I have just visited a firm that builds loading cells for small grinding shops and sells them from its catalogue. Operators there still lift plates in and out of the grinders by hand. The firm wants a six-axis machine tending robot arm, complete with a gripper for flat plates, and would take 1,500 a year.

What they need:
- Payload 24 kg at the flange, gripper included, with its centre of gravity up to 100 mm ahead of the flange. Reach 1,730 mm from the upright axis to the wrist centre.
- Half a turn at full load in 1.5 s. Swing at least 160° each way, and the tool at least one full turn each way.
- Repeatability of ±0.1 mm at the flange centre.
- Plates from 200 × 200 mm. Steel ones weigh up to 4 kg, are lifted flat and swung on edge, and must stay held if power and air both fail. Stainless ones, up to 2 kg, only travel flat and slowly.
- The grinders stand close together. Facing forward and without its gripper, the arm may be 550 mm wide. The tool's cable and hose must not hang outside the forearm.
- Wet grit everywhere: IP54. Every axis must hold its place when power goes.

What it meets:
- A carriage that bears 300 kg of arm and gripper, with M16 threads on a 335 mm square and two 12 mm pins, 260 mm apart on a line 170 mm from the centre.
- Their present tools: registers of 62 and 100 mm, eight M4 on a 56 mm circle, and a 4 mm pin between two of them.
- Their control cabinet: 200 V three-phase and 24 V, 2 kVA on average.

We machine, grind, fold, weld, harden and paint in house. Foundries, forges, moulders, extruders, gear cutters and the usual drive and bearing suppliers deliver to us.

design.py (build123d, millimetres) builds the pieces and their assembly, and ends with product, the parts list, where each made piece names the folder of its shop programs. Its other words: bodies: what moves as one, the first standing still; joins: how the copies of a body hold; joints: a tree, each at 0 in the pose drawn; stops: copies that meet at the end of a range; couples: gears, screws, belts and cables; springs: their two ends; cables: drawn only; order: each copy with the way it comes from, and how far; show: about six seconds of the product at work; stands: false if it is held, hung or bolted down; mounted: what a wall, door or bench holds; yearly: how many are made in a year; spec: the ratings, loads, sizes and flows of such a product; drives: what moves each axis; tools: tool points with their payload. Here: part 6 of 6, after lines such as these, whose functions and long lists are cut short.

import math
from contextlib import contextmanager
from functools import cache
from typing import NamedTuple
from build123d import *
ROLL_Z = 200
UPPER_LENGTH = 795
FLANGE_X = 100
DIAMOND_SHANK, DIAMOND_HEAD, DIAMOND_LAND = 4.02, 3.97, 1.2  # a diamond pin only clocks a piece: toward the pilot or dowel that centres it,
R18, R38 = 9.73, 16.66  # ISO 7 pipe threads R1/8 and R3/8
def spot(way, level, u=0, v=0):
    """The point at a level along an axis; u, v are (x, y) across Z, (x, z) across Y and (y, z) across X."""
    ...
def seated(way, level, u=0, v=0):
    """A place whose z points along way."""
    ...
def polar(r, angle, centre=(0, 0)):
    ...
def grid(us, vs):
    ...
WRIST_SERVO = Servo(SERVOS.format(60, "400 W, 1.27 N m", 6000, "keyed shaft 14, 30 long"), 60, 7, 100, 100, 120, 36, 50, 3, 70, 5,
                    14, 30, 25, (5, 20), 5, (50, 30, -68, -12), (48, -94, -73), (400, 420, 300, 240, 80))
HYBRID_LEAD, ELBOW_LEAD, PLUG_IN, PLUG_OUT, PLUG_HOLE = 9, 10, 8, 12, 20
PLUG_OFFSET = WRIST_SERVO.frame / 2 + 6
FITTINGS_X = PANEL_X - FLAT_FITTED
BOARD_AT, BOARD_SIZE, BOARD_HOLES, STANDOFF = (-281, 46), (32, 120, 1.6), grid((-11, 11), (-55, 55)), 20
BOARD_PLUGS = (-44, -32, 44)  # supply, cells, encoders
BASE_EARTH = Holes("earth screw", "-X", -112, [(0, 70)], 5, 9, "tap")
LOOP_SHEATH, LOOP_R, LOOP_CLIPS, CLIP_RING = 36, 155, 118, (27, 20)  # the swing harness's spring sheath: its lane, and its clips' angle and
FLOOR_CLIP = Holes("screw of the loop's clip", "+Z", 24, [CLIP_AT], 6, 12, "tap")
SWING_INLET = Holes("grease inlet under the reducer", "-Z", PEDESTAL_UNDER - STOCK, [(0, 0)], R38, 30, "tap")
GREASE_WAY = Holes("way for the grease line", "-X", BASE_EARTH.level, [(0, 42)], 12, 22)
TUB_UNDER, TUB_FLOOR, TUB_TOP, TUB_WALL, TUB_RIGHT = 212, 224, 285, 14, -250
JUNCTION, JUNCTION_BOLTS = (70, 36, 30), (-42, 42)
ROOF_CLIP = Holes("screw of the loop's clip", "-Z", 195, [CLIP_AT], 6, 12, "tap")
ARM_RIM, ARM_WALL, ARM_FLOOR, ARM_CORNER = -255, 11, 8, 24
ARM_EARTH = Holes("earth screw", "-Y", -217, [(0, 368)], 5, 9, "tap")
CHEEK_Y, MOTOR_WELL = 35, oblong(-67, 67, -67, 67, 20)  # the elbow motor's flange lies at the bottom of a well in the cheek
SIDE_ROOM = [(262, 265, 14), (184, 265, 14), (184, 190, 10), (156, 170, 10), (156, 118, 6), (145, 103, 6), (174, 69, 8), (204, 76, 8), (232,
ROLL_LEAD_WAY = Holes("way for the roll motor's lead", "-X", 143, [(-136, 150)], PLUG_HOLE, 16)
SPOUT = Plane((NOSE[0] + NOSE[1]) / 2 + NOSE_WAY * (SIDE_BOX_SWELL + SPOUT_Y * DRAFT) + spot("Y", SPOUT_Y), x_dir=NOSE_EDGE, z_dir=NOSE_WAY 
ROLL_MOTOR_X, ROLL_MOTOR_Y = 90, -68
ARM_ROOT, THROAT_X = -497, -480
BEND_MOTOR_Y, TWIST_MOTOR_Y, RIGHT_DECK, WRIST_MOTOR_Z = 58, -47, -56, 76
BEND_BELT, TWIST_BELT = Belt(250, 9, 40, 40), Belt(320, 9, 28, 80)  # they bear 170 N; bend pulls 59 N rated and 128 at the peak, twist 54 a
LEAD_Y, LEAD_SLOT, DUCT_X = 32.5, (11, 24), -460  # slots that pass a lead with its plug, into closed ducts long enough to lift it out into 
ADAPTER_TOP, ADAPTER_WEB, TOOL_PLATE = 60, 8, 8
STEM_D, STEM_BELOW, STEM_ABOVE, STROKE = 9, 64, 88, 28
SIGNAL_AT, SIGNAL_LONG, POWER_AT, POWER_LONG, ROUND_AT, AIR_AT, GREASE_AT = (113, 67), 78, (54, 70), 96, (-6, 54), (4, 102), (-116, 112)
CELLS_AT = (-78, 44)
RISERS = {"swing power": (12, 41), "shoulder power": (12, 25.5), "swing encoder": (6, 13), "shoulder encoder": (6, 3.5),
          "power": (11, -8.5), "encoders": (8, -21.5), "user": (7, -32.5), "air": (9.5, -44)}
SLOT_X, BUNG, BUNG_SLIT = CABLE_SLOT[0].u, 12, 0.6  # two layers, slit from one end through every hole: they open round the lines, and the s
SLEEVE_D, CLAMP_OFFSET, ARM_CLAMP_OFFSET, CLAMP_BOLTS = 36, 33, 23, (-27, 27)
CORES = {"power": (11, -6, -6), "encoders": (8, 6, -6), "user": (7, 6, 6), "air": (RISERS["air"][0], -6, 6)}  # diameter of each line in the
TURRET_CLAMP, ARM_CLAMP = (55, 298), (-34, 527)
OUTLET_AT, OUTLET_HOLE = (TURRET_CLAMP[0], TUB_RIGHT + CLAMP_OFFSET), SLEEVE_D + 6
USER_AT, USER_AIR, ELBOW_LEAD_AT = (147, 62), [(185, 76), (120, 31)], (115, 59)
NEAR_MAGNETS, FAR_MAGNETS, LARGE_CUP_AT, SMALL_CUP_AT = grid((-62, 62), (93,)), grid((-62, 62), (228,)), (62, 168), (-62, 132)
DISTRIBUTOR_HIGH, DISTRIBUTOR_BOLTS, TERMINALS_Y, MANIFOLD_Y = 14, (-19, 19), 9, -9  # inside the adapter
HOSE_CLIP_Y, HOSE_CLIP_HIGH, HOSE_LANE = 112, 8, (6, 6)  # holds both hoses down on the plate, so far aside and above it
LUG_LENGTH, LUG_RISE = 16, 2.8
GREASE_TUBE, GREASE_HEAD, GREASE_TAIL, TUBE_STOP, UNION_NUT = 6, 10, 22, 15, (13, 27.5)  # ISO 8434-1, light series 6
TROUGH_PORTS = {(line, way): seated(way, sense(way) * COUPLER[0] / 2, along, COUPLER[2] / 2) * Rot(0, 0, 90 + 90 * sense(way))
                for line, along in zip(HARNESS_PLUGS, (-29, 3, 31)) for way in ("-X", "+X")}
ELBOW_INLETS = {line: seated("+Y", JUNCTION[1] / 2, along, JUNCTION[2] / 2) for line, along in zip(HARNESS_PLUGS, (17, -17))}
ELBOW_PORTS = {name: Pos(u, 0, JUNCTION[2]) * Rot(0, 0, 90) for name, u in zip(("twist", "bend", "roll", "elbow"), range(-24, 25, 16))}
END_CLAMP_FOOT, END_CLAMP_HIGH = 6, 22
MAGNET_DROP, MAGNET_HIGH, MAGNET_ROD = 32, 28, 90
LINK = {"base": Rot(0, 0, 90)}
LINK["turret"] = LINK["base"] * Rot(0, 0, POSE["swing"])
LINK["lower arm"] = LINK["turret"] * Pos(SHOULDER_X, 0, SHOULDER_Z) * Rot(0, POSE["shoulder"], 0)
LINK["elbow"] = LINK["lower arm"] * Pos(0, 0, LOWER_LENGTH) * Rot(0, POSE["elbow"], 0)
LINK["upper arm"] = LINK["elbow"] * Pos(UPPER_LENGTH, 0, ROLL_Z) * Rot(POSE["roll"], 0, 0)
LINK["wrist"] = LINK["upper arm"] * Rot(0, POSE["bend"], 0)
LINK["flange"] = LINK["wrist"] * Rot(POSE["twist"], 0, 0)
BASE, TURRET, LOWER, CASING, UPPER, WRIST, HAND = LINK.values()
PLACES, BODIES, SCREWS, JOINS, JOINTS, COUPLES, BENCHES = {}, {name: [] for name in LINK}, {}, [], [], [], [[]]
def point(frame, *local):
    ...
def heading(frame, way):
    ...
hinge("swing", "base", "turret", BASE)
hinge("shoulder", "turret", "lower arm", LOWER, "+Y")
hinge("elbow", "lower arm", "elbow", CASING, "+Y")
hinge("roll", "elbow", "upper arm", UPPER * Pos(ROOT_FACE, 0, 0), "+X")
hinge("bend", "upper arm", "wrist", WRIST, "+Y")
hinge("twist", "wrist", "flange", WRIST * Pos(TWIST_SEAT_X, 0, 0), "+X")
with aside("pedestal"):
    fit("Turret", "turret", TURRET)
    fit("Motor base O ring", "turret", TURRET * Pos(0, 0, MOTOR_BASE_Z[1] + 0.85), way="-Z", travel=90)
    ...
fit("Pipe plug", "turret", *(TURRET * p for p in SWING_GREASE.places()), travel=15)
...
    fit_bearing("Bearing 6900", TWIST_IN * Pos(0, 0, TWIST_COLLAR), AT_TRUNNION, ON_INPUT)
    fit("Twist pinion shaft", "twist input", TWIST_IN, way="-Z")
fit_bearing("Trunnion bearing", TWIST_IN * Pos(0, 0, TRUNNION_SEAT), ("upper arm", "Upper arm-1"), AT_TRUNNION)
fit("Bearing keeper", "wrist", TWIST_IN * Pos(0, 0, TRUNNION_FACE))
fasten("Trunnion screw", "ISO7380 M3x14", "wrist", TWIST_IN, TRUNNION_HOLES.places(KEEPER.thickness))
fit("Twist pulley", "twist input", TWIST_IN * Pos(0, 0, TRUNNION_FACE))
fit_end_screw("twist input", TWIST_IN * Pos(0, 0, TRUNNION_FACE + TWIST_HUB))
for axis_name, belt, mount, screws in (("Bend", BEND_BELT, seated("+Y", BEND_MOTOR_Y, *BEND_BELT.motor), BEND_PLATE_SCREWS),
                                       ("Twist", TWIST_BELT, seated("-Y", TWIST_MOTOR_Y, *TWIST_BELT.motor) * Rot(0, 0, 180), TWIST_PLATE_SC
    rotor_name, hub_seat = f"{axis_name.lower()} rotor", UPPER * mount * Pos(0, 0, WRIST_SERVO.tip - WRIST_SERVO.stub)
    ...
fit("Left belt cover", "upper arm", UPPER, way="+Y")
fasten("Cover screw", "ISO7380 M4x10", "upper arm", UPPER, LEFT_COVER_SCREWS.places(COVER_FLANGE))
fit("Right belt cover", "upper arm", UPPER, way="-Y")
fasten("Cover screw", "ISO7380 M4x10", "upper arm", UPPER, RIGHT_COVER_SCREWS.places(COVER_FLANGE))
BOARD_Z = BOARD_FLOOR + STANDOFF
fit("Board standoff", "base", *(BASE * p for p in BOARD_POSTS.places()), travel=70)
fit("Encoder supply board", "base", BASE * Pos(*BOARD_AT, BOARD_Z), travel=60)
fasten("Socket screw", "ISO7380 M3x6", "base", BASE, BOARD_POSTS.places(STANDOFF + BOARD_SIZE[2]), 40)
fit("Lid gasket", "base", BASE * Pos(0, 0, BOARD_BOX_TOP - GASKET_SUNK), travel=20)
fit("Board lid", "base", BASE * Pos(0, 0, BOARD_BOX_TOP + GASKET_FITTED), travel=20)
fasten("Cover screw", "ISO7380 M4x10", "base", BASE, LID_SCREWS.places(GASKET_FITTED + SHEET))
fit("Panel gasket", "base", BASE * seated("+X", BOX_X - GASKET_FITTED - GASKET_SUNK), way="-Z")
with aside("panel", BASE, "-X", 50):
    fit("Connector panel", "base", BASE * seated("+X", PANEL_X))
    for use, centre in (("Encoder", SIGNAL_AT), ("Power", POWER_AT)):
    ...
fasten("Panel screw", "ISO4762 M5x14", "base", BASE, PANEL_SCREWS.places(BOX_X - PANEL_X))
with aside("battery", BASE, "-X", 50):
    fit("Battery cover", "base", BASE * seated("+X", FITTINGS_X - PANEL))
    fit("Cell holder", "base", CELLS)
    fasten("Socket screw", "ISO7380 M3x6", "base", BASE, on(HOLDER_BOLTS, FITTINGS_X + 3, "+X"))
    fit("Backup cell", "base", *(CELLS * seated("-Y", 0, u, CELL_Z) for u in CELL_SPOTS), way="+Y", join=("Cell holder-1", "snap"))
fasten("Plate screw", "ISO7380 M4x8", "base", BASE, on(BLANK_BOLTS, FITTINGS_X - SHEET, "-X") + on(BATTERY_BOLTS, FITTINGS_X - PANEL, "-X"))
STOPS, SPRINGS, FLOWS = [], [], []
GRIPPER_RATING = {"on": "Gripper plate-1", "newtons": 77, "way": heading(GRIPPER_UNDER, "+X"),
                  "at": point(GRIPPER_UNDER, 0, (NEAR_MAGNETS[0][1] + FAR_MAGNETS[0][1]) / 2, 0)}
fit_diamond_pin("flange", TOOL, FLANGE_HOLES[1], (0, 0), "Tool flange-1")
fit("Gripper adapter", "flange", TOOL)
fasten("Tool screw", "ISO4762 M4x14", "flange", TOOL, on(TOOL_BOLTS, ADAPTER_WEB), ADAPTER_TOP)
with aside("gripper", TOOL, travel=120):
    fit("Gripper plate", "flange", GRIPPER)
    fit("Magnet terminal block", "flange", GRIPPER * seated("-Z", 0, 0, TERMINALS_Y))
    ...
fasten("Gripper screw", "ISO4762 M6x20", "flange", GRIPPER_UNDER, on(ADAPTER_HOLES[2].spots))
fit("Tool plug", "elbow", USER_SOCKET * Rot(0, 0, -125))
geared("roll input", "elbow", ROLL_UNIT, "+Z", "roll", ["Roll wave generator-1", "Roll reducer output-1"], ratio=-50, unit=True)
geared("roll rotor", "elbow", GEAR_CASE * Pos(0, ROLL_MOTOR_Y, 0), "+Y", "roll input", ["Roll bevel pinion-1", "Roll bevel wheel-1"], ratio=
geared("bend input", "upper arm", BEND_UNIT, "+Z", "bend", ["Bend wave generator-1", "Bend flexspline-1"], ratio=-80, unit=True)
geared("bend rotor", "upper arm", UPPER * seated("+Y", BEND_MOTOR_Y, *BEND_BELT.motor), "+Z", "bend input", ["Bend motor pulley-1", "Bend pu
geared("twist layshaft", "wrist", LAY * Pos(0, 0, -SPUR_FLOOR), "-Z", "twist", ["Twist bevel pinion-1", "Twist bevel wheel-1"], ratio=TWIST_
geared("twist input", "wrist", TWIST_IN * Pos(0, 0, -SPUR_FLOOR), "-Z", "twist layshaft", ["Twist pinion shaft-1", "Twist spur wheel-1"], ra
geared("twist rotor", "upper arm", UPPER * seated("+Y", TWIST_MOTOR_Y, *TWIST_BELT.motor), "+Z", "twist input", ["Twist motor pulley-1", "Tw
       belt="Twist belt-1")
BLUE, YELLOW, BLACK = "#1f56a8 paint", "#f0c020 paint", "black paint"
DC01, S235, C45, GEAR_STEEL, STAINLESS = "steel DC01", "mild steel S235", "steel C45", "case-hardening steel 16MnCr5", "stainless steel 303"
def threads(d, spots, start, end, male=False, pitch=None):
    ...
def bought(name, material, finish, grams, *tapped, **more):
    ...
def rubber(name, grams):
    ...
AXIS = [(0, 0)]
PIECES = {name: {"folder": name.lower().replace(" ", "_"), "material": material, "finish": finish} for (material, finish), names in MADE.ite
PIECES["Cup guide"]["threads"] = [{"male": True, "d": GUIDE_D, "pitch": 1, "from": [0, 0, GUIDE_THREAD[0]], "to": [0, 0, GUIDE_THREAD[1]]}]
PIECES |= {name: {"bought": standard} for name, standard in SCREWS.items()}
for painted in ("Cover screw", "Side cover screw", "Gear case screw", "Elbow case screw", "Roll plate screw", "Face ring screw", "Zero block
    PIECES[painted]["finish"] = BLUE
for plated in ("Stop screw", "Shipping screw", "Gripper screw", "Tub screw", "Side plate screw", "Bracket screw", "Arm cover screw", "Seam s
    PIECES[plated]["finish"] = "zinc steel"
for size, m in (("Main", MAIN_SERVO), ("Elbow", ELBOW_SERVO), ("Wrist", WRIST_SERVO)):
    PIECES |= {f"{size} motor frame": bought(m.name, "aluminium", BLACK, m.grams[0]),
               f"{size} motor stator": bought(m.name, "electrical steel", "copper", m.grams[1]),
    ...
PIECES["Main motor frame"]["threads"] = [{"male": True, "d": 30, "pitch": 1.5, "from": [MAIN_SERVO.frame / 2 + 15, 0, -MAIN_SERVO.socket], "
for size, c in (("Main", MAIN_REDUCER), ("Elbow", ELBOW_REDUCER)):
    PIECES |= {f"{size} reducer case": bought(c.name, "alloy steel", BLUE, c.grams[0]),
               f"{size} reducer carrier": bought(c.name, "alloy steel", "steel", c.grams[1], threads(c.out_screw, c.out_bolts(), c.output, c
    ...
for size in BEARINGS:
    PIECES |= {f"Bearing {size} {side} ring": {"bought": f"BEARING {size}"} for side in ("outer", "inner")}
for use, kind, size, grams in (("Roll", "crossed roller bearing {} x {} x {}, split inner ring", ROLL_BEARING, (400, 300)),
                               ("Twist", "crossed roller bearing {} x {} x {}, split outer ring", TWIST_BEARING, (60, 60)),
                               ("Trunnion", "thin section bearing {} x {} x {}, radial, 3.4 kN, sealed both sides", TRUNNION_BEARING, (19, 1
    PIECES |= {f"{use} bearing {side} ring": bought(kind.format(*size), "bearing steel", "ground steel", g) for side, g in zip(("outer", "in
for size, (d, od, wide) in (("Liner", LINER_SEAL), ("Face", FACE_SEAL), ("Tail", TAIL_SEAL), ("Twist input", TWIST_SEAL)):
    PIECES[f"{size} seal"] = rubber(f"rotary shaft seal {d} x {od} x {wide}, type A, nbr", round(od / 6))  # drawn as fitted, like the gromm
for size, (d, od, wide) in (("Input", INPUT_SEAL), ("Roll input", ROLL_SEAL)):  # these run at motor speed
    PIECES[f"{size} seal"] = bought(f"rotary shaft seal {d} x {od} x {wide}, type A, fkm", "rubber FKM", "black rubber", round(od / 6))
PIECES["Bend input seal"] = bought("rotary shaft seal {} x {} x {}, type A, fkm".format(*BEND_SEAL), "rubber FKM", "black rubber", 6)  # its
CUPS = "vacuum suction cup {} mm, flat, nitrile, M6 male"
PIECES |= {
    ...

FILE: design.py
    "Motor plug": bought("keyed circular angle plug, shell 20, 4 power and 2 brake contacts, 500 V 50 A, IP67", "aluminium", BLACK, 90, threads(30, AXIS, 8, 20)),
    "Loop clip": bought("rubber-lined P-clip DIN 3016, 36 x 15, for M6", "steel", "zinc steel", 21),
    "Grease fitting": bought("high-pressure stud fitting R3/8 for 6 mm grease tube", "brass", "nickel", 26, threads(R38, AXIS, 0, -9, True)),
    "Grease plug": bought("sealing screw plug M6, steel, hexagon socket 3", S235, "zinc steel", 1, threads(6, AXIS, 0, -5.5, True)),
    "Hub washer": bought("large washer 5.3 x 20 x 1, hardened", "steel", "zinc steel", 2.3),
    "Dowel": {"bought": "ISO2338 4x10"},
    "Diamond pin": bought(f"diamond locating pin, hardened and ground, shank 4 r6 x 6, head {DIAMOND_HEAD} x 4", "tool steel", "ground steel", 0.9),
    "Pipe plug": bought("taper screw plug DIN906 R3/8, steel, hexagon socket 8", S235, BLUE, 13.6, threads(R38, AXIS, 0, -10, True)),
    "Small pipe plug": bought("taper screw plug DIN906 R1/8, steel, hexagon socket 5", S235, "zinc steel", 3.6, threads(R18, AXIS, 0, -8, True)),
    "Stop buffer": bought("urethane stop buffer 25 x 18 on a steel core, stud M10", "steel", "black rubber", 34, threads(10, AXIS, 0, -15, True)),
    "Board standoff": bought("hexagon standoff M3 x 20, male and female", "brass", "brass", 4, threads(3, AXIS, 0, -6, True), threads(3, AXIS, STANDOFF, STANDOFF - 7)),
    "Elbow post": bought("hexagon standoff M6 x 30, male and female", "steel", "zinc steel", 20, threads(6, AXIS, 0, -10, True), threads(6, AXIS, 30, 19)),
    "Encoder connector": bought("rectangular bulkhead connector, 24 contacts, 250 V 10 A", "aluminium", "grey paint", 110),
    "Power connector": bought("rectangular bulkhead connector, 36 contacts and earth, 250 V 16 A", "aluminium", "grey paint", 160),
    "Round socket": bought("circular box socket, shell 20, 17 contacts, 250 V 10 A", "aluminium", BLACK, 35, threads(30, AXIS, 20, 8, True)),
    "Encoder connector gasket": rubber("flat gasket for a rectangular housing of 24 contacts, NBR 1 mm", 1),
    "Power connector gasket": rubber("flat gasket for a rectangular housing of 36 contacts, NBR 1 mm", 1.4),
    "Socket gasket": rubber("flat gasket for a square flange, shell 20, NBR 1 mm", 0.9),
    "Sealing washer": rubber("flat sealing washer 12.5 x 20 x 1, NBR", 0.2),
    "Socket cap": bought("screw cap for a circular socket, shell 20", "aluminium", BLACK, 12, threads(30, AXIS, 10, 20)),
    "Skirt seal": rubber("V-ring axial lip seal VL-375, NBR", 60),
    "Earth lug": bought("crimp ring terminal M5 for a protective earth wire of 4 mm2", "copper", "tin", 1.8),
    "Guard nut": {"bought": "ISO4032 M4"},
    "Air fitting": bought("push-in stud fitting R3/8 for 6 mm tube", "brass", "black plastic", 26, threads(R38, AXIS, 0, -9, True)),
    "Magnet terminal block": bought("two-pole distribution terminal block, one in and four out, 250 V 6 A", "PA6", "grey plastic", 10),
    "Vacuum manifold": bought("push-in manifold for three 6 mm tubes", "PBT", "black plastic", 8),
    "Tool plug": bought("circular angle plug, shell 20, 17 contacts, 250 V 10 A", "aluminium", BLACK, 80, threads(30, AXIS, 8, 20)),
    "Air bulkhead": bought("bulkhead union Rc 3/8 with a tail for 3/8 inch air hose", "brass", BLUE, 35, threads(12, AXIS, 0, -12, True), threads(R38, AXIS, 15, 3)),
    "Bulkhead nut": {"bought": "ISO4035 M12"},
    "Grease bulkhead": bought("bulkhead cutting-ring union ISO 8434-1 L6 with an Rc 1/8 port, 315 bar", "steel", "zinc steel", 32,
                              threads(12, AXIS, 0, -GREASE_TAIL, True, 1.5), threads(R18, AXIS, GREASE_HEAD, 2)),
    "Grease lock nut": {"bought": "ISO4035 M12x1.5"},
    "Grease union nut": bought("union nut ISO 8434-1 L6 with cutting ring", "steel", "zinc steel", 11, threads(12, AXIS, -UNION_NUT[0], -GREASE_TAIL, pitch=1.5)),
    "Grease nipple": bought("straight cone-head grease nipple R1/8 with ball check", "steel", "zinc steel", 6, threads(R18, AXIS, 0, -5.5, True)),
    "Harness power plug": bought("keyed latching plug, 18 power contacts, 250 V 20 A, IP67", "PA6", "black plastic", 18),
    "Harness encoders plug": bought("keyed latching screened plug, 16 signal contacts, 250 V 3 A, IP67", "PA6", "black plastic", 9),
    "Harness user plug": bought("keyed latching plug, 17 contacts, 250 V 5 A, IP67", "PA6", "black plastic", 10),
    "Trough connector block": bought("feed-through connector block, three keyed ports each side, IP67, 250 V 20 A", "PA6-GF30", "black plastic", 95),
    "Elbow connector block": bought("multi-port connector block with brass inserts, two keyed inlets and four outlets, 250 V 20 A", "PA6-GF30", "black plastic", 100,
                                    threads(4, grid(JUNCTION_BOLTS, (0,)), 0, 8)),
    "Harness clamp": bought("conduit clamp 36 with two M5 inserts", "PA6", "black plastic", 40, threads(5, grid(CLAMP_BOLTS, (0,)), 0, 13)),
    "Arm harness clamp": bought("low conduit clamp 36 with two M5 inserts", "PA6", "black plastic", 30, threads(5, grid(CLAMP_BOLTS, (0,)), 0, 13)),
    "Sleeve end clamp": bought("split flange clamp for the end of a 36 conduit", "aluminium", BLUE, 50),
    "Cell holder": bought("battery holder for three 1/2 AA cells, with leads", "PP", "black plastic", 10),
    "Backup cell": bought("primary lithium thionyl chloride cell ER14250, 3.6 V 1.2 Ah", "steel", "white plastic", 10),
    "Magnet rod": {"bought": f"ROD M8x{MAGNET_ROD}"},
    "Rod nut": {"bought": "ISO4032 M8"},
    "Guide nut": {"bought": "ISO4035 M14x1"},
    "Large magnet": bought("permanent holding magnet 40 x 28, 250 N without power, with release coil 24 V 6 W", "steel", "nickel", 230, threads(8, AXIS, 0, 12)),
    "Small magnet": bought("permanent holding magnet 32 x 28, 150 N without power, with release coil 24 V 4 W", "steel", "nickel", 140, threads(8, AXIS, 0, 12)),
    "Large cup fitting": bought(CUPS.format(50), "brass", "nickel", 8, threads(6, AXIS, 0, -6, True)),
    "Small cup fitting": bought(CUPS.format(30), "brass", "nickel", 8, threads(6, AXIS, 0, -6, True)),
    "Large suction cup": rubber(CUPS.format(50), 8),
    "Small suction cup": rubber(CUPS.format(30), 3),
    "Hose clip": bought("twin tube holder for two 6 mm tubes, for M3", "PA6", "black plastic", 1.2),
    "Hose fitting": bought("push-in pneumatic fitting M6, 6 mm tube, straight, 10 bar", "brass", "nickel", 9, threads(6, AXIS, 0, -6, True)),
}

# ---------------------------------------------------------------- cables
RUBBER, WHITE_HOSE, EARTH = "black rubber", "white plastic", "green-yellow plastic"


def run(body, *corners):
    """Stations along a line of corners on one link, each corner rounded as widely as its legs allow."""
    spots = [Vector(*c) for c in corners]
    legs = [b - a for a, b in zip(spots, spots[1:])]
    room = [leg.length / (1 if k in (0, len(legs) - 1) else 2) for k, leg in enumerate(legs)]
    marks = [(spots[0], legs[0])]
    for k, corner in enumerate(spots[1:-1]):
        marks += [(corner + leg.normalized() * side * min(room[k:k + 2]), leg) for side, leg in ((-1, legs[k]), (1, legs[k + 1]))]
    marks.append((spots[-1], legs[-1]))
    kept = [a for a, b in zip(marks, marks[1:]) if (a[0] - b[0]).length > 0.5] + marks[-1:]
    frame = LINK.get(body, HAND)  # the cups' stems share the flange's
    return [[body, point(frame, *p), heading(frame, way.normalized())] for p, way in kept]


def cable(d, finish, *runs):
    return {"d": d, "finish": finish, "through": sum(runs, [])}


# Each line of the base loop: its y and z on the panel and in the tunnel, its place in the sheath (outward, and toward the inside of the bend),
# a corner where the lines fan out again, and the level from which it rises to the bung. Together they fill 62% of the sheath's bore.
LOOP_LANES = {"swing power": ((POWER_AT[0], 64), (89, 37), (8, -6.5), [], 171),
              "shoulder power": ((POWER_AT[0], 48), (62, 31), (-6.5, -8), [], 153),
              "swing encoder": ((SIGNAL_AT[0], 48), (96, 51), (11.5, 3), [(-160, 66, 171)], 176),
              "shoulder encoder": ((SIGNAL_AT[0], 57), (88, 64), (0, 13.5), [(-156, 64, 135)], 180),
              "power": ((POWER_AT[0], 80), (88, 52), (-0.5, 2), [(-118, 56, 145)], 193),
              "encoders": (SIGNAL_AT, (97, 78), (7, 9), [(-138, 69, 156)], 157),
              "user": (ROUND_AT, (69, 56), (-6, 9.5), [(-107, 46, 135)], 164),
              "air": (AIR_AT, (52, 51), (-11.5, 2.5), [(-100, 20, 175)], 163)}


def rolling_loop(u=0, v=0, start=(), end=()):
    """From the clip on the well's floor round the pedestal, up, and back to the clip under the turret.

    The greased spring sheath holds the lines together and carries them; its bend rolls 90 degrees either way as the turret swings."""
    r, low, high = LOOP_R + 4 + u, FLOOR_CLIP.level + CLIP_RING[1] + v, ROOF_CLIP.level - CLIP_RING[1] - v
    lane = [polar(r, a) for a in (LOOP_CLIPS + 13, LOOP_CLIPS - 13, 72, 40, v / 3 - 12)]
    return (run("base", *start, *((*p, low) for p in lane), (*lane[-1], (low + high) / 2 - 1))
            + run("turret", (*lane[-1], (low + high) / 2 + 1), *((*p, high) for p in lane[::-1]), *end))


def off(place, *steps):
    """Points so far out from a port."""
    return [tuple((place * Pos(0, 0, step)).position) for step in steps]


def from_trough(line, way, straight, across=0):
    return off(TROUGH_BLOCK * TROUGH_PORTS[line, way] * Pos(across, 0), PLUG_OUT, PLUG_OUT + straight)


def base_line(line, top, *finish):
    """From the panel through the sheath and the bung, up to a level in the trough, and on."""
    ((y, z), tunnel, (u, v), fan, foot), rise = LOOP_LANES[line], RISERS[line][1]
    floor = [(FITTINGS_X + 20, y, z), (-255, y, z), (-185, *tunnel)]
    return (rolling_loop(u, v, floor, [*fan, (SLOT_X, rise, foot), (SLOT_X, rise, TUB_FLOOR - BUNG)])
            + run("turret", (SLOT_X, rise, TUB_FLOOR - 2), (SLOT_X, rise, top), *finish))


def base_cable(line, *way):
    return cable(RISERS[line][0], RUBBER, base_line(line, *way))


def into_plug(place):
    return off(TURRET.inverse() * place * seated("+X", 32, 0, 42), 40, 0)


LANE = ARM_RIM + ARM_CLAMP_OFFSET
# The sleeve bows past each axis, some 20 longer than the farthest that its clamps get apart: link, place, heading in degrees, sideways slope.
SHOULDER_BOW = [("turret", (*OUTLET_AT, 308), 90, 0), ("turret", (82, -220, 382), 50, -0.08), ("turret", (114, -224, 420), 50, -0.08), ("lower arm", (24, LANE, 35), 53, 0),
                ("lower arm", (35, LANE, 155), 116, 0), ("lower arm", (-22, LANE, 273), 116, 0)]
ELBOW_BOW = [("lower arm", (ARM_CLAMP[0], LANE, 326), 90, 0), ("lower arm", (ARM_CLAMP[0], LANE, ARM_CLAMP[1] + 10), 90, 0), ("lower arm", (-55, LANE, 612), 110, 0),
             ("lower arm", (-42, -218, 730), 48, 0.26), ("elbow", (84, -174, 46), 10, 0.1)]


def bowed(stations, u=0, v=0):
    return [[body, point(LINK[body], polar(u, angle - 90, (x, z))[0], y + v, polar(u, angle - 90, (x, z))[1]),
             heading(LINK[body], spot("Y", slope, *polar(1, angle)).normalized())] for body, (x, y, z), angle, slope in stations]


def under_outlet(u, v, z):
    return OUTLET_AT[0] + u, OUTLET_AT[1] + v, z


def shoulder_harness(u, v, start=()):
    return run("turret", *(start or [under_outlet(u, v, 282)]), under_outlet(u, v, 296)) + bowed(SHOULDER_BOW, u, v)


def arm_harness(u, v, start=(), end=()):
    """The line of the sleeve from the trough into its end clamp on the elbow, or of a core that lies u, v off its middle."""
    spout = SPOUT * Pos(-u, v)
    return shoulder_harness(u, v, start) + bowed(ELBOW_BOW, u, v) + run("elbow", *off(spout, END_CLAMP_HIGH, 4)) + (run("elbow", *off(spout, -7, -36), *end) if end else [])


def arm_line(line, start, foot, *end):
    """One of the sleeve's lines: it rises from a level in the trough, and ends in the elbow."""
    _, u, v = CORES[line]
    return arm_harness(u, v, [*start, under_outlet(u, v, foot)], end)

def into_elbow(line, straight):
    return off(ELBOW_BLOCK * ELBOW_INLETS[line], PLUG_OUT + straight, PLUG_OUT)


def from_elbow(name, straight):
    return off(ELBOW_BLOCK * ELBOW_PORTS[name], PLUG_OUT, PLUG_OUT + straight)


def wound_lead(name, x, r, side, *tail):
    """From the elbow's block round the roll shaft's waist, through its bush, and along a duct into a belt room.

    Over the roll's range the inner coil closes to a radius of 33 and opens to 54, the outer one to 43 and 63."""
    end, (start, corner) = 1170 - 90 * side, from_elbow(name, SIDE_ROOM[0][0] - JUNCTION[2] - PLUG_OUT - x)
    coil = [(x + (a - 240) / 36 - UPPER_LENGTH, *polar(r, a)) for a in range(240, end - 89, 30)]
    return (run("elbow", start, corner, (x, -78, corner[2] - 20))
            + run("upper arm", *coil, (232 - UPPER_LENGTH, *polar(min(r, 47), end - 45)), (242 - UPPER_LENGTH, side * LEAD_Y, 0), (262 - UPPER_LENGTH, side * LEAD_Y, 0))
            + run("upper arm", (THROAT_X - 8, side * LEAD_Y, 0), (DUCT_X - 8, side * LEAD_Y, 0), *tail))


# Magnet cable: PUR robot cable, 2 x 0.34 mm2, rated for 360 degrees of twist a metre. Tool hose: polyurethane air tube 6 x 4.
# Both are bought heat-set to the same coil, with straight tails, and lie turn by turn in the greased roll bore
MAGNET_CABLE, MAGNET_SLEEVE, TOOL_HOSE = 4.5, 8, 6
COIL_X, COIL_R, COIL_PITCH, COIL_TURNS = 78, 19, 12, 16
COIL_STEP, COIL_RUN_OUT = 45, (3.5, 14)  # degrees from corner to corner, and how far the last two are drawn out toward the conduit
CONDUIT_X, CONDUIT_Z = THROAT_X - 5, -11


def tool_line(lane, y, z, start, end):
    """From the neck through the coil, the conduit and the wrist; lane 1 lies half a pitch ahead of lane 0, and leaves the coil first.

    Only its ends are held: it turns freely in the conduit, so the coil winds up and unwinds with both roll and twist."""
    angles, r = range(0, 360 * COIL_TURNS - COIL_STEP * lane + 1, COIL_STEP), COIL_R / math.cos(math.radians(COIL_STEP / 2))
    drawn_out = dict(zip(angles[-2:], COIL_RUN_OUT))
    coil = [(COIL_X + COIL_PITCH * (a / 360 + lane / 2) + drawn_out.get(a, 0), *polar(r, 270 - a)) for a in angles]
    middle = len(coil) // 2
    rear = [(x, u, ROLL_Z + v) for x, u, v in coil[:middle + 1]]
    front = [(x - UPPER_LENGTH, u, v) for x, u, v in coil[middle:]]
    return (run("elbow", *start, *rear)[:-1] + run("upper arm", *front, (CONDUIT_X - 7, y, CONDUIT_Z + z), (CONDUIT_X, y, CONDUIT_Z + z))[1:-1]
            + conduit(y, z) + run("flange", *end))


def conduit(y=0, z=0):
    return (run("upper arm", (CONDUIT_X, y, CONDUIT_Z + z), (-440, y, CONDUIT_Z + z), (-310, y, z - 38), (-190, y, z - 14), (-120, y, z + 22))
            + run("wrist", (60, y, z + 10), (72, y, z + 10)))


def on_gripper(*corners):
    """Corners given along the plate and by their height above it."""
    return [(FLANGE_X + ADAPTER_TOP - high, u, v) for u, v, high in corners]


def cup_hose(finish, side, plunger, stem, straight, riser, crest):
    """Low along the plate through the clip, up outside the fork, and over into a cup's stem; the free bow takes up the stroke.

    It nears the arm only where the stems do, with the wrist bent far and the fingers turned back; the controller's zone shuts that out."""
    port, lane, top = 10 * side, HOSE_LANE[0] * side, HOSE_TOP + crest
    return cable(6, finish, run("flange", *on_gripper((port, MANIFOLD_Y, DISTRIBUTOR_HIGH - 3), (port, MANIFOLD_Y, 33), (0.35 * port, 36, 33), (0.35 * port, 68, 33),
                                                      (lane, 92, HOSE_LANE[1]), (lane, HOSE_CLIP_Y - 6, HOSE_LANE[1]))),
                 run("flange", *on_gripper((lane, HOSE_CLIP_Y + 6, HOSE_LANE[1]), (lane, straight, HOSE_LANE[1]), (*riser, HOSE_LANE[1]), (*riser, 50))),
                 run(plunger, *on_gripper((*riser, HOSE_TOP - 2), (*riser, top), (*stem, top), (*stem, HOSE_TOP - 2))))


HOSE_TOP = STEM_ABOVE - TOOL_PLATE + 18
PLUGS_Y = [BOARD_AT[1] + v for v in BOARD_PLUGS]
BEND_PLUG_X, TWIST_PLUG_X, PLUG_END = BEND_BELT.motor[0] + PLUG_OFFSET, TWIST_BELT.motor[0] - PLUG_OFFSET, WRIST_SERVO.socket + PLUG_OUT
MAGNET_LINE = tool_line(0, -4, 2, [(129, 80, 88), (108, 76, 118), (62, 30, 152)], on_gripper((0, TERMINALS_Y, 50), (0, TERMINALS_Y, DISTRIBUTOR_HIGH)))
CABLES = [
    # base to trough: the spring sheath, and in it the arm's motor and brake power, encoders and user cores
    cable(LOOP_SHEATH, "stainless steel", rolling_loop()),
    base_cable("power", 277, (-172, -116, 234), *from_trough("power", "-X", 19)[::-1]),
    base_cable("encoders", 262, (-137, -99, 252), *from_trough("encoders", "-X", 52)[::-1]),
    base_cable("user", 257, (-126, -100, 240), *from_trough("user", "-X", 58)[::-1]),
    # high-pressure grease tube from the panel's nipple to the underside of the swing reducer
    cable(GREASE_TUBE, WHITE_HOSE, run("base", *((FITTINGS_X + x, *GREASE_AT) for x in (TUBE_STOP, GREASE_TAIL))),
          run("base", (FITTINGS_X + UNION_NUT[1], *GREASE_AT), (-260, *GREASE_AT), (-190, *GREASE_WAY.spots[0]), (0, *GREASE_WAY.spots[0]), (0, 0, SWING_INLET.level - 9))),
    # protective earth to the base and to the lower arm
    cable(4, EARTH, run("base", (FITTINGS_X + 22, POWER_AT[0], 96), (BASE_EARTH.level - LUG_RISE, POWER_AT[0], 70), (BASE_EARTH.level - LUG_RISE, LUG_LENGTH, 70))),
    cable(3.5, EARTH, shoulder_harness(13, 0, [*from_trough("power", "+X", 11, 11), under_outlet(13, 0, 256)]),
          run("lower arm", *(spot("Y", ARM_EARTH.level - LUG_RISE, *polar(LUG_LENGTH + more, -90, ARM_EARTH.spots[0])) for more in (5, 0)))),
    # the board's supply and encoder rail, and the cells
    *(cable(4, RUBBER, run("base", (FITTINGS_X + 22, SIGNAL_AT[0], z), (-272 + u, SIGNAL_AT[0], z), (-272 + u, 60, 112), (BOARD_AT[0] + u, -4, 114), (BOARD_AT[0] + u, -36, 114), (BOARD_AT[0] + u, -36, 194),
                           (BOARD_AT[0] + u, y, 194), (BOARD_AT[0] + u, y, BOARD_Z + 4))) for u, y, z in ((-5, PLUGS_Y[0], 88), (5, PLUGS_Y[2], 80))),
    cable(3, RUBBER, run("base", (FITTINGS_X + 11, CELLS_AT[0] + 24, CELLS_AT[1] + 14), (-225, -62, 40), (-225, -28, 40), (BOARD_AT[0], -43, 80), (BOARD_AT[0], -43, 199),
                         (BOARD_AT[0], PLUGS_Y[1], 199), (BOARD_AT[0], PLUGS_Y[1], BOARD_Z + 4))),  # with a loop, so that the holder comes out on its cover
    # swing and shoulder motors: power with brake, and encoder
    base_cable("swing power", 266, (-47, 76, 272), (-34, 74, 345), *into_plug(SWING_PLUG)),
    base_cable("swing encoder", 266, (-70, 46, 277), (-42, 71, 350), (20, 104, 400), (64, 64, 421), (44, 44, 421)),
    base_cable("shoulder power", 264, (-65, 56, 277), (-35, 101, 387), *into_plug(SHOULDER_PLUG)),
    base_cable("shoulder encoder", 261, (-86, 33, 282), (-40, 65, 360), (20, 136, 420), (56, 122, 505), (88, 122, 505)),
    # arm harness: its sleeve, power, encoders, user cores, and the air line from the panel, which pulls out of the sleeve on its own
    cable(SLEEVE_D, "grey plastic", arm_harness(0, 0)),
    cable(CORES["power"][0], RUBBER, arm_line("power", from_trough("power", "+X", 10), 275, *into_elbow("power", 35))),
    cable(CORES["encoders"][0], RUBBER, arm_line("encoders", from_trough("encoders", "+X", 18), 264, (212, -151, 155), *into_elbow("encoders", 34))),
    cable(CORES["user"][0], RUBBER, arm_line("user", from_trough("user", "+X", 13), 258, (166, -100, 89), (178, -33, 70),
                                             *((USER_AT[0], y, USER_AT[1]) for y in (-4, CHEEK_Y - 12)))),
    cable(CORES["air"][0], "blue plastic", base_line("air", 257, (-151, -125, 245), (-110, -211, 272), (-50, -211, 270)),
          arm_line("air", [(-40, -211, 269), (-20, -211, 269)], 264, (192, -88, 91), (187, -31, 82), *((USER_AIR[0][0], y, USER_AIR[0][1]) for y in (-4, CHEEK_Y - 18)))),
    # elbow motor and its encoder
    cable(ELBOW_LEAD, RUBBER, run("elbow", *from_elbow("elbow", 28), (176, -112, 96), (168, -40, 86), (ELBOW_LEAD_AT[0], -12, ELBOW_LEAD_AT[1]),
                                  (ELBOW_LEAD_AT[0], 79, ELBOW_LEAD_AT[1]), (36, 82, 68), (-30, 82, 68), (-80, 66, 56), (-80, 62, 21))),
    cable(5, RUBBER, run("elbow", (-88, 83, 0), (-88, 107, 0), (-62, 107, 0))),
    # roll, bend and twist motors
    cable(HYBRID_LEAD, RUBBER, run("elbow", *from_elbow("roll", 18), (180, *ROLL_LEAD_WAY.spots[0]), (141, *ROLL_LEAD_WAY.spots[0])),
          run("elbow", (121, -139, 153), (ROLL_MOTOR_X, -145, 162), (ROLL_MOTOR_X, ROLL_MOTOR_Y - PLUG_END, ROLL_Z - PLUG_OFFSET))),
    cable(HYBRID_LEAD, RUBBER, wound_lead("bend", 203, 53, -1, (-438, -64, 0), (-336, -64, 35), (BEND_PLUG_X, -64, 26), (BEND_PLUG_X, -64, 86), (BEND_PLUG_X, -8, WRIST_MOTOR_Z),
                                          (BEND_PLUG_X, BEND_MOTOR_Y - PLUG_END, WRIST_MOTOR_Z))),
    cable(HYBRID_LEAD, RUBBER, wound_lead("twist", 193, 42.5, 1, (TWIST_PLUG_X, 73, 0), (TWIST_PLUG_X, 73, WRIST_MOTOR_Z), (TWIST_PLUG_X, TWIST_MOTOR_Y + PLUG_END, WRIST_MOTOR_Z))),
    # tool line: conduit, magnet supply with its guard sleeve from the plug's clamp along the neck, vacuum
    cable(20, "black plastic", conduit()),
    cable(MAGNET_CABLE, RUBBER, MAGNET_LINE),
    cable(MAGNET_SLEEVE, RUBBER, MAGNET_LINE[:4]),
    cable(TOOL_HOSE, RUBBER, tool_line(1, 4, -2, [(USER_AIR[0][0], 60, USER_AIR[0][1]), (USER_AIR[0][0], 88, USER_AIR[0][1]), (116, 84, 122), (68, 38, 156)],
                                       on_gripper((0, MANIFOLD_Y, 50), (0, MANIFOLD_Y, DISTRIBUTOR_HIGH)))),
    # gripper: a lead to each magnet, a hose to each cup
    *(cable(3, RUBBER, run("flange", *on_gripper((port, TERMINALS_Y, DISTRIBUTOR_HIGH), (port, TERMINALS_Y, 26), (port / 3, 34, 23), (port / 3, 58, 23), (math.copysign(24, u), 96, 16),
                                                 (math.copysign(24, u), 96, -20), (math.copysign(50, u), v, -22), (math.copysign(50, u), v, -TOOL_PLATE - MAGNET_DROP))))
      for port, (u, v) in zip((-12, 12, -6, 6), NEAR_MAGNETS + FAR_MAGNETS)),
    cup_hose(WHITE_HOSE, 1, "large cup", LARGE_CUP_AT, 166, (-58, 192), 36),
    cup_hose(RUBBER, -1, "small cup", SMALL_CUP_AT, 130, (-34, 166), 19),
]

product = {
    "name": "Six-axis machine tending robot arm, 24 kg, with magnet and suction gripper",
    "yearly": 1500,
    "pieces": PIECES,
    "bodies": BODIES,
    "joins": JOINS,
    "joints": JOINTS,
    "stops": STOPS,
    "springs": SPRINGS,
    "couples": COUPLES,
    # Motor N m x ratio x efficiency, and motor speed at the joint's top speed; a lower rating is the reducer's or the belt's:
    #   swing, shoulder 12.7 x 121 x 0.85 = 1306, 3970 rpm; elbow 5.7 x 121 x 0.85 = 586, 4240 rpm
    #   roll 1.27 x 85.7 x 0.72 = 78, 5860 rpm; bend 1.27 x 80 x 0.7 = 71, 5470 rpm; twist 1.27 x 49.7 x 0.9 = 57, 5130 rpm
    # The large motors have 0.64 and 0.60 N m/A, so their back-EMF at those speeds is 154 V of the rail's 200.
    "drives": [
        {"joint": "swing", "by": ["Main motor stator-1", "Main motor rotor-1"], "rated": 1300, "peak": 3000, "speed": 197, "brake": True},
        {"joint": "shoulder", "by": ["Main motor stator-2", "Main motor rotor-2"], "rated": 1300, "peak": 3000, "speed": 190, "brake": True},
        {"joint": "elbow", "by": ["Elbow motor stator-1", "Elbow motor rotor-1"], "rated": 412, "peak": 1029, "speed": 210, "brake": True},
        {"joint": "roll", "by": ["Wrist motor stator-1", "Wrist motor rotor-1"], "rated": 76, "peak": 216, "speed": 410, "brake": True},
        {"joint": "bend", "by": ["Wrist motor stator-2", "Wrist motor rotor-2"], "rated": 63, "peak": 137, "speed": 410, "brake": True},
        {"joint": "twist", "by": ["Wrist motor stator-3", "Wrist motor rotor-3"], "rated": 32, "peak": 80, "speed": 620, "brake": True, "with": "bend"},
    ],
    "tools": [{"on": "Tool flange-1", "at": point(TOOL, 0, 0, 0), "payload_kg": 24}],  # the arm's rating; the gripper has its own, GRIPPER_RATING
    # Supply rails, all from the controller's cabinet through the base's panel; its two-channel stop cuts the first two:
    #   200 V three-phase from six servo amplifiers: swing and shoulder 20 A (46 A peak), elbow 9.5 A (17 A), each wrist motor 2.8 A (9 A) - power connector
    #   24 V 4 A from the brake relay, for six brakes - power connector
    #   24 V 0.3 A to the encoder supply board, which makes 5 V 1 A for six encoders; three 3.6 V cells back them up - encoder connector
    #   24 V 1 A from the user outputs, for the four permanent magnets' release coils (20 W, only while they let go) - round socket
    # The cabinet fuses every rail. The cell's ejector, valve and vacuum switch feed the air inlet, which is open through to both cups.
    # The power connector's contacts bear 16 A: each phase of swing and shoulder has two (10 A each), the other motors' twelve phases one,
    # and the brakes eight. The three power cables lose 5 W/m while the arm holds, and 17 W/m with every axis at its rated current.
    # Earth: the power connector's contact to the base's own screw, the arm harness's power plug to the lower arm's, and each motor's lead to its frame and link.
    # Swing and shoulder motors, brakes and encoders: own leads, unbroken from the panel through the base loop.
    # Elbow, roll, bend and twist motors, brakes and encoders: base loop, trough block, arm harness, elbow block, one hybrid lead each.
    # Magnets and cups: base loop, arm harness, user outlet on the neck, tool line through the hollow wrist.
    "cables": CABLES,
    "order": BENCHES[0],
    "show": [
        {"move": {"swing": -70, "shoulder": 75, "elbow": -42, "bend": -27, "twist": 90}, "seconds": 1.4},
        {"move": {"swing": -70, "shoulder": 102, "elbow": -41, "bend": -55, "twist": 90}, "seconds": 0.9},
        {"move": {"swing": -70, "shoulder": 103, "elbow": -40.5, "bend": -56.5, "twist": 90, "large cup": 25, "small cup": 25}, "seconds": 0.3},
        {"move": {"swing": -70, "shoulder": 70, "elbow": -36, "bend": -28, "twist": 90}, "seconds": 0.8},
        {"move": {"swing": 115, "shoulder": 80, "elbow": -50, "roll": 90, "bend": -60, "twist": -90}, "seconds": 1.8},
        {"move": {"swing": 0, "shoulder": 0, "elbow": 0, "roll": 0, "bend": 0, "twist": 0, "large cup": 0, "small cup": 0}, "seconds": 1.5},
    ],
    "stands": False,
    "mounted": ["Base-1"],
    "spec": {"grams": 271000, "volts": 200, "watts": 2000, "ip": 54, "flows": FLOWS, "loads": [GRIPPER_RATING]},
}
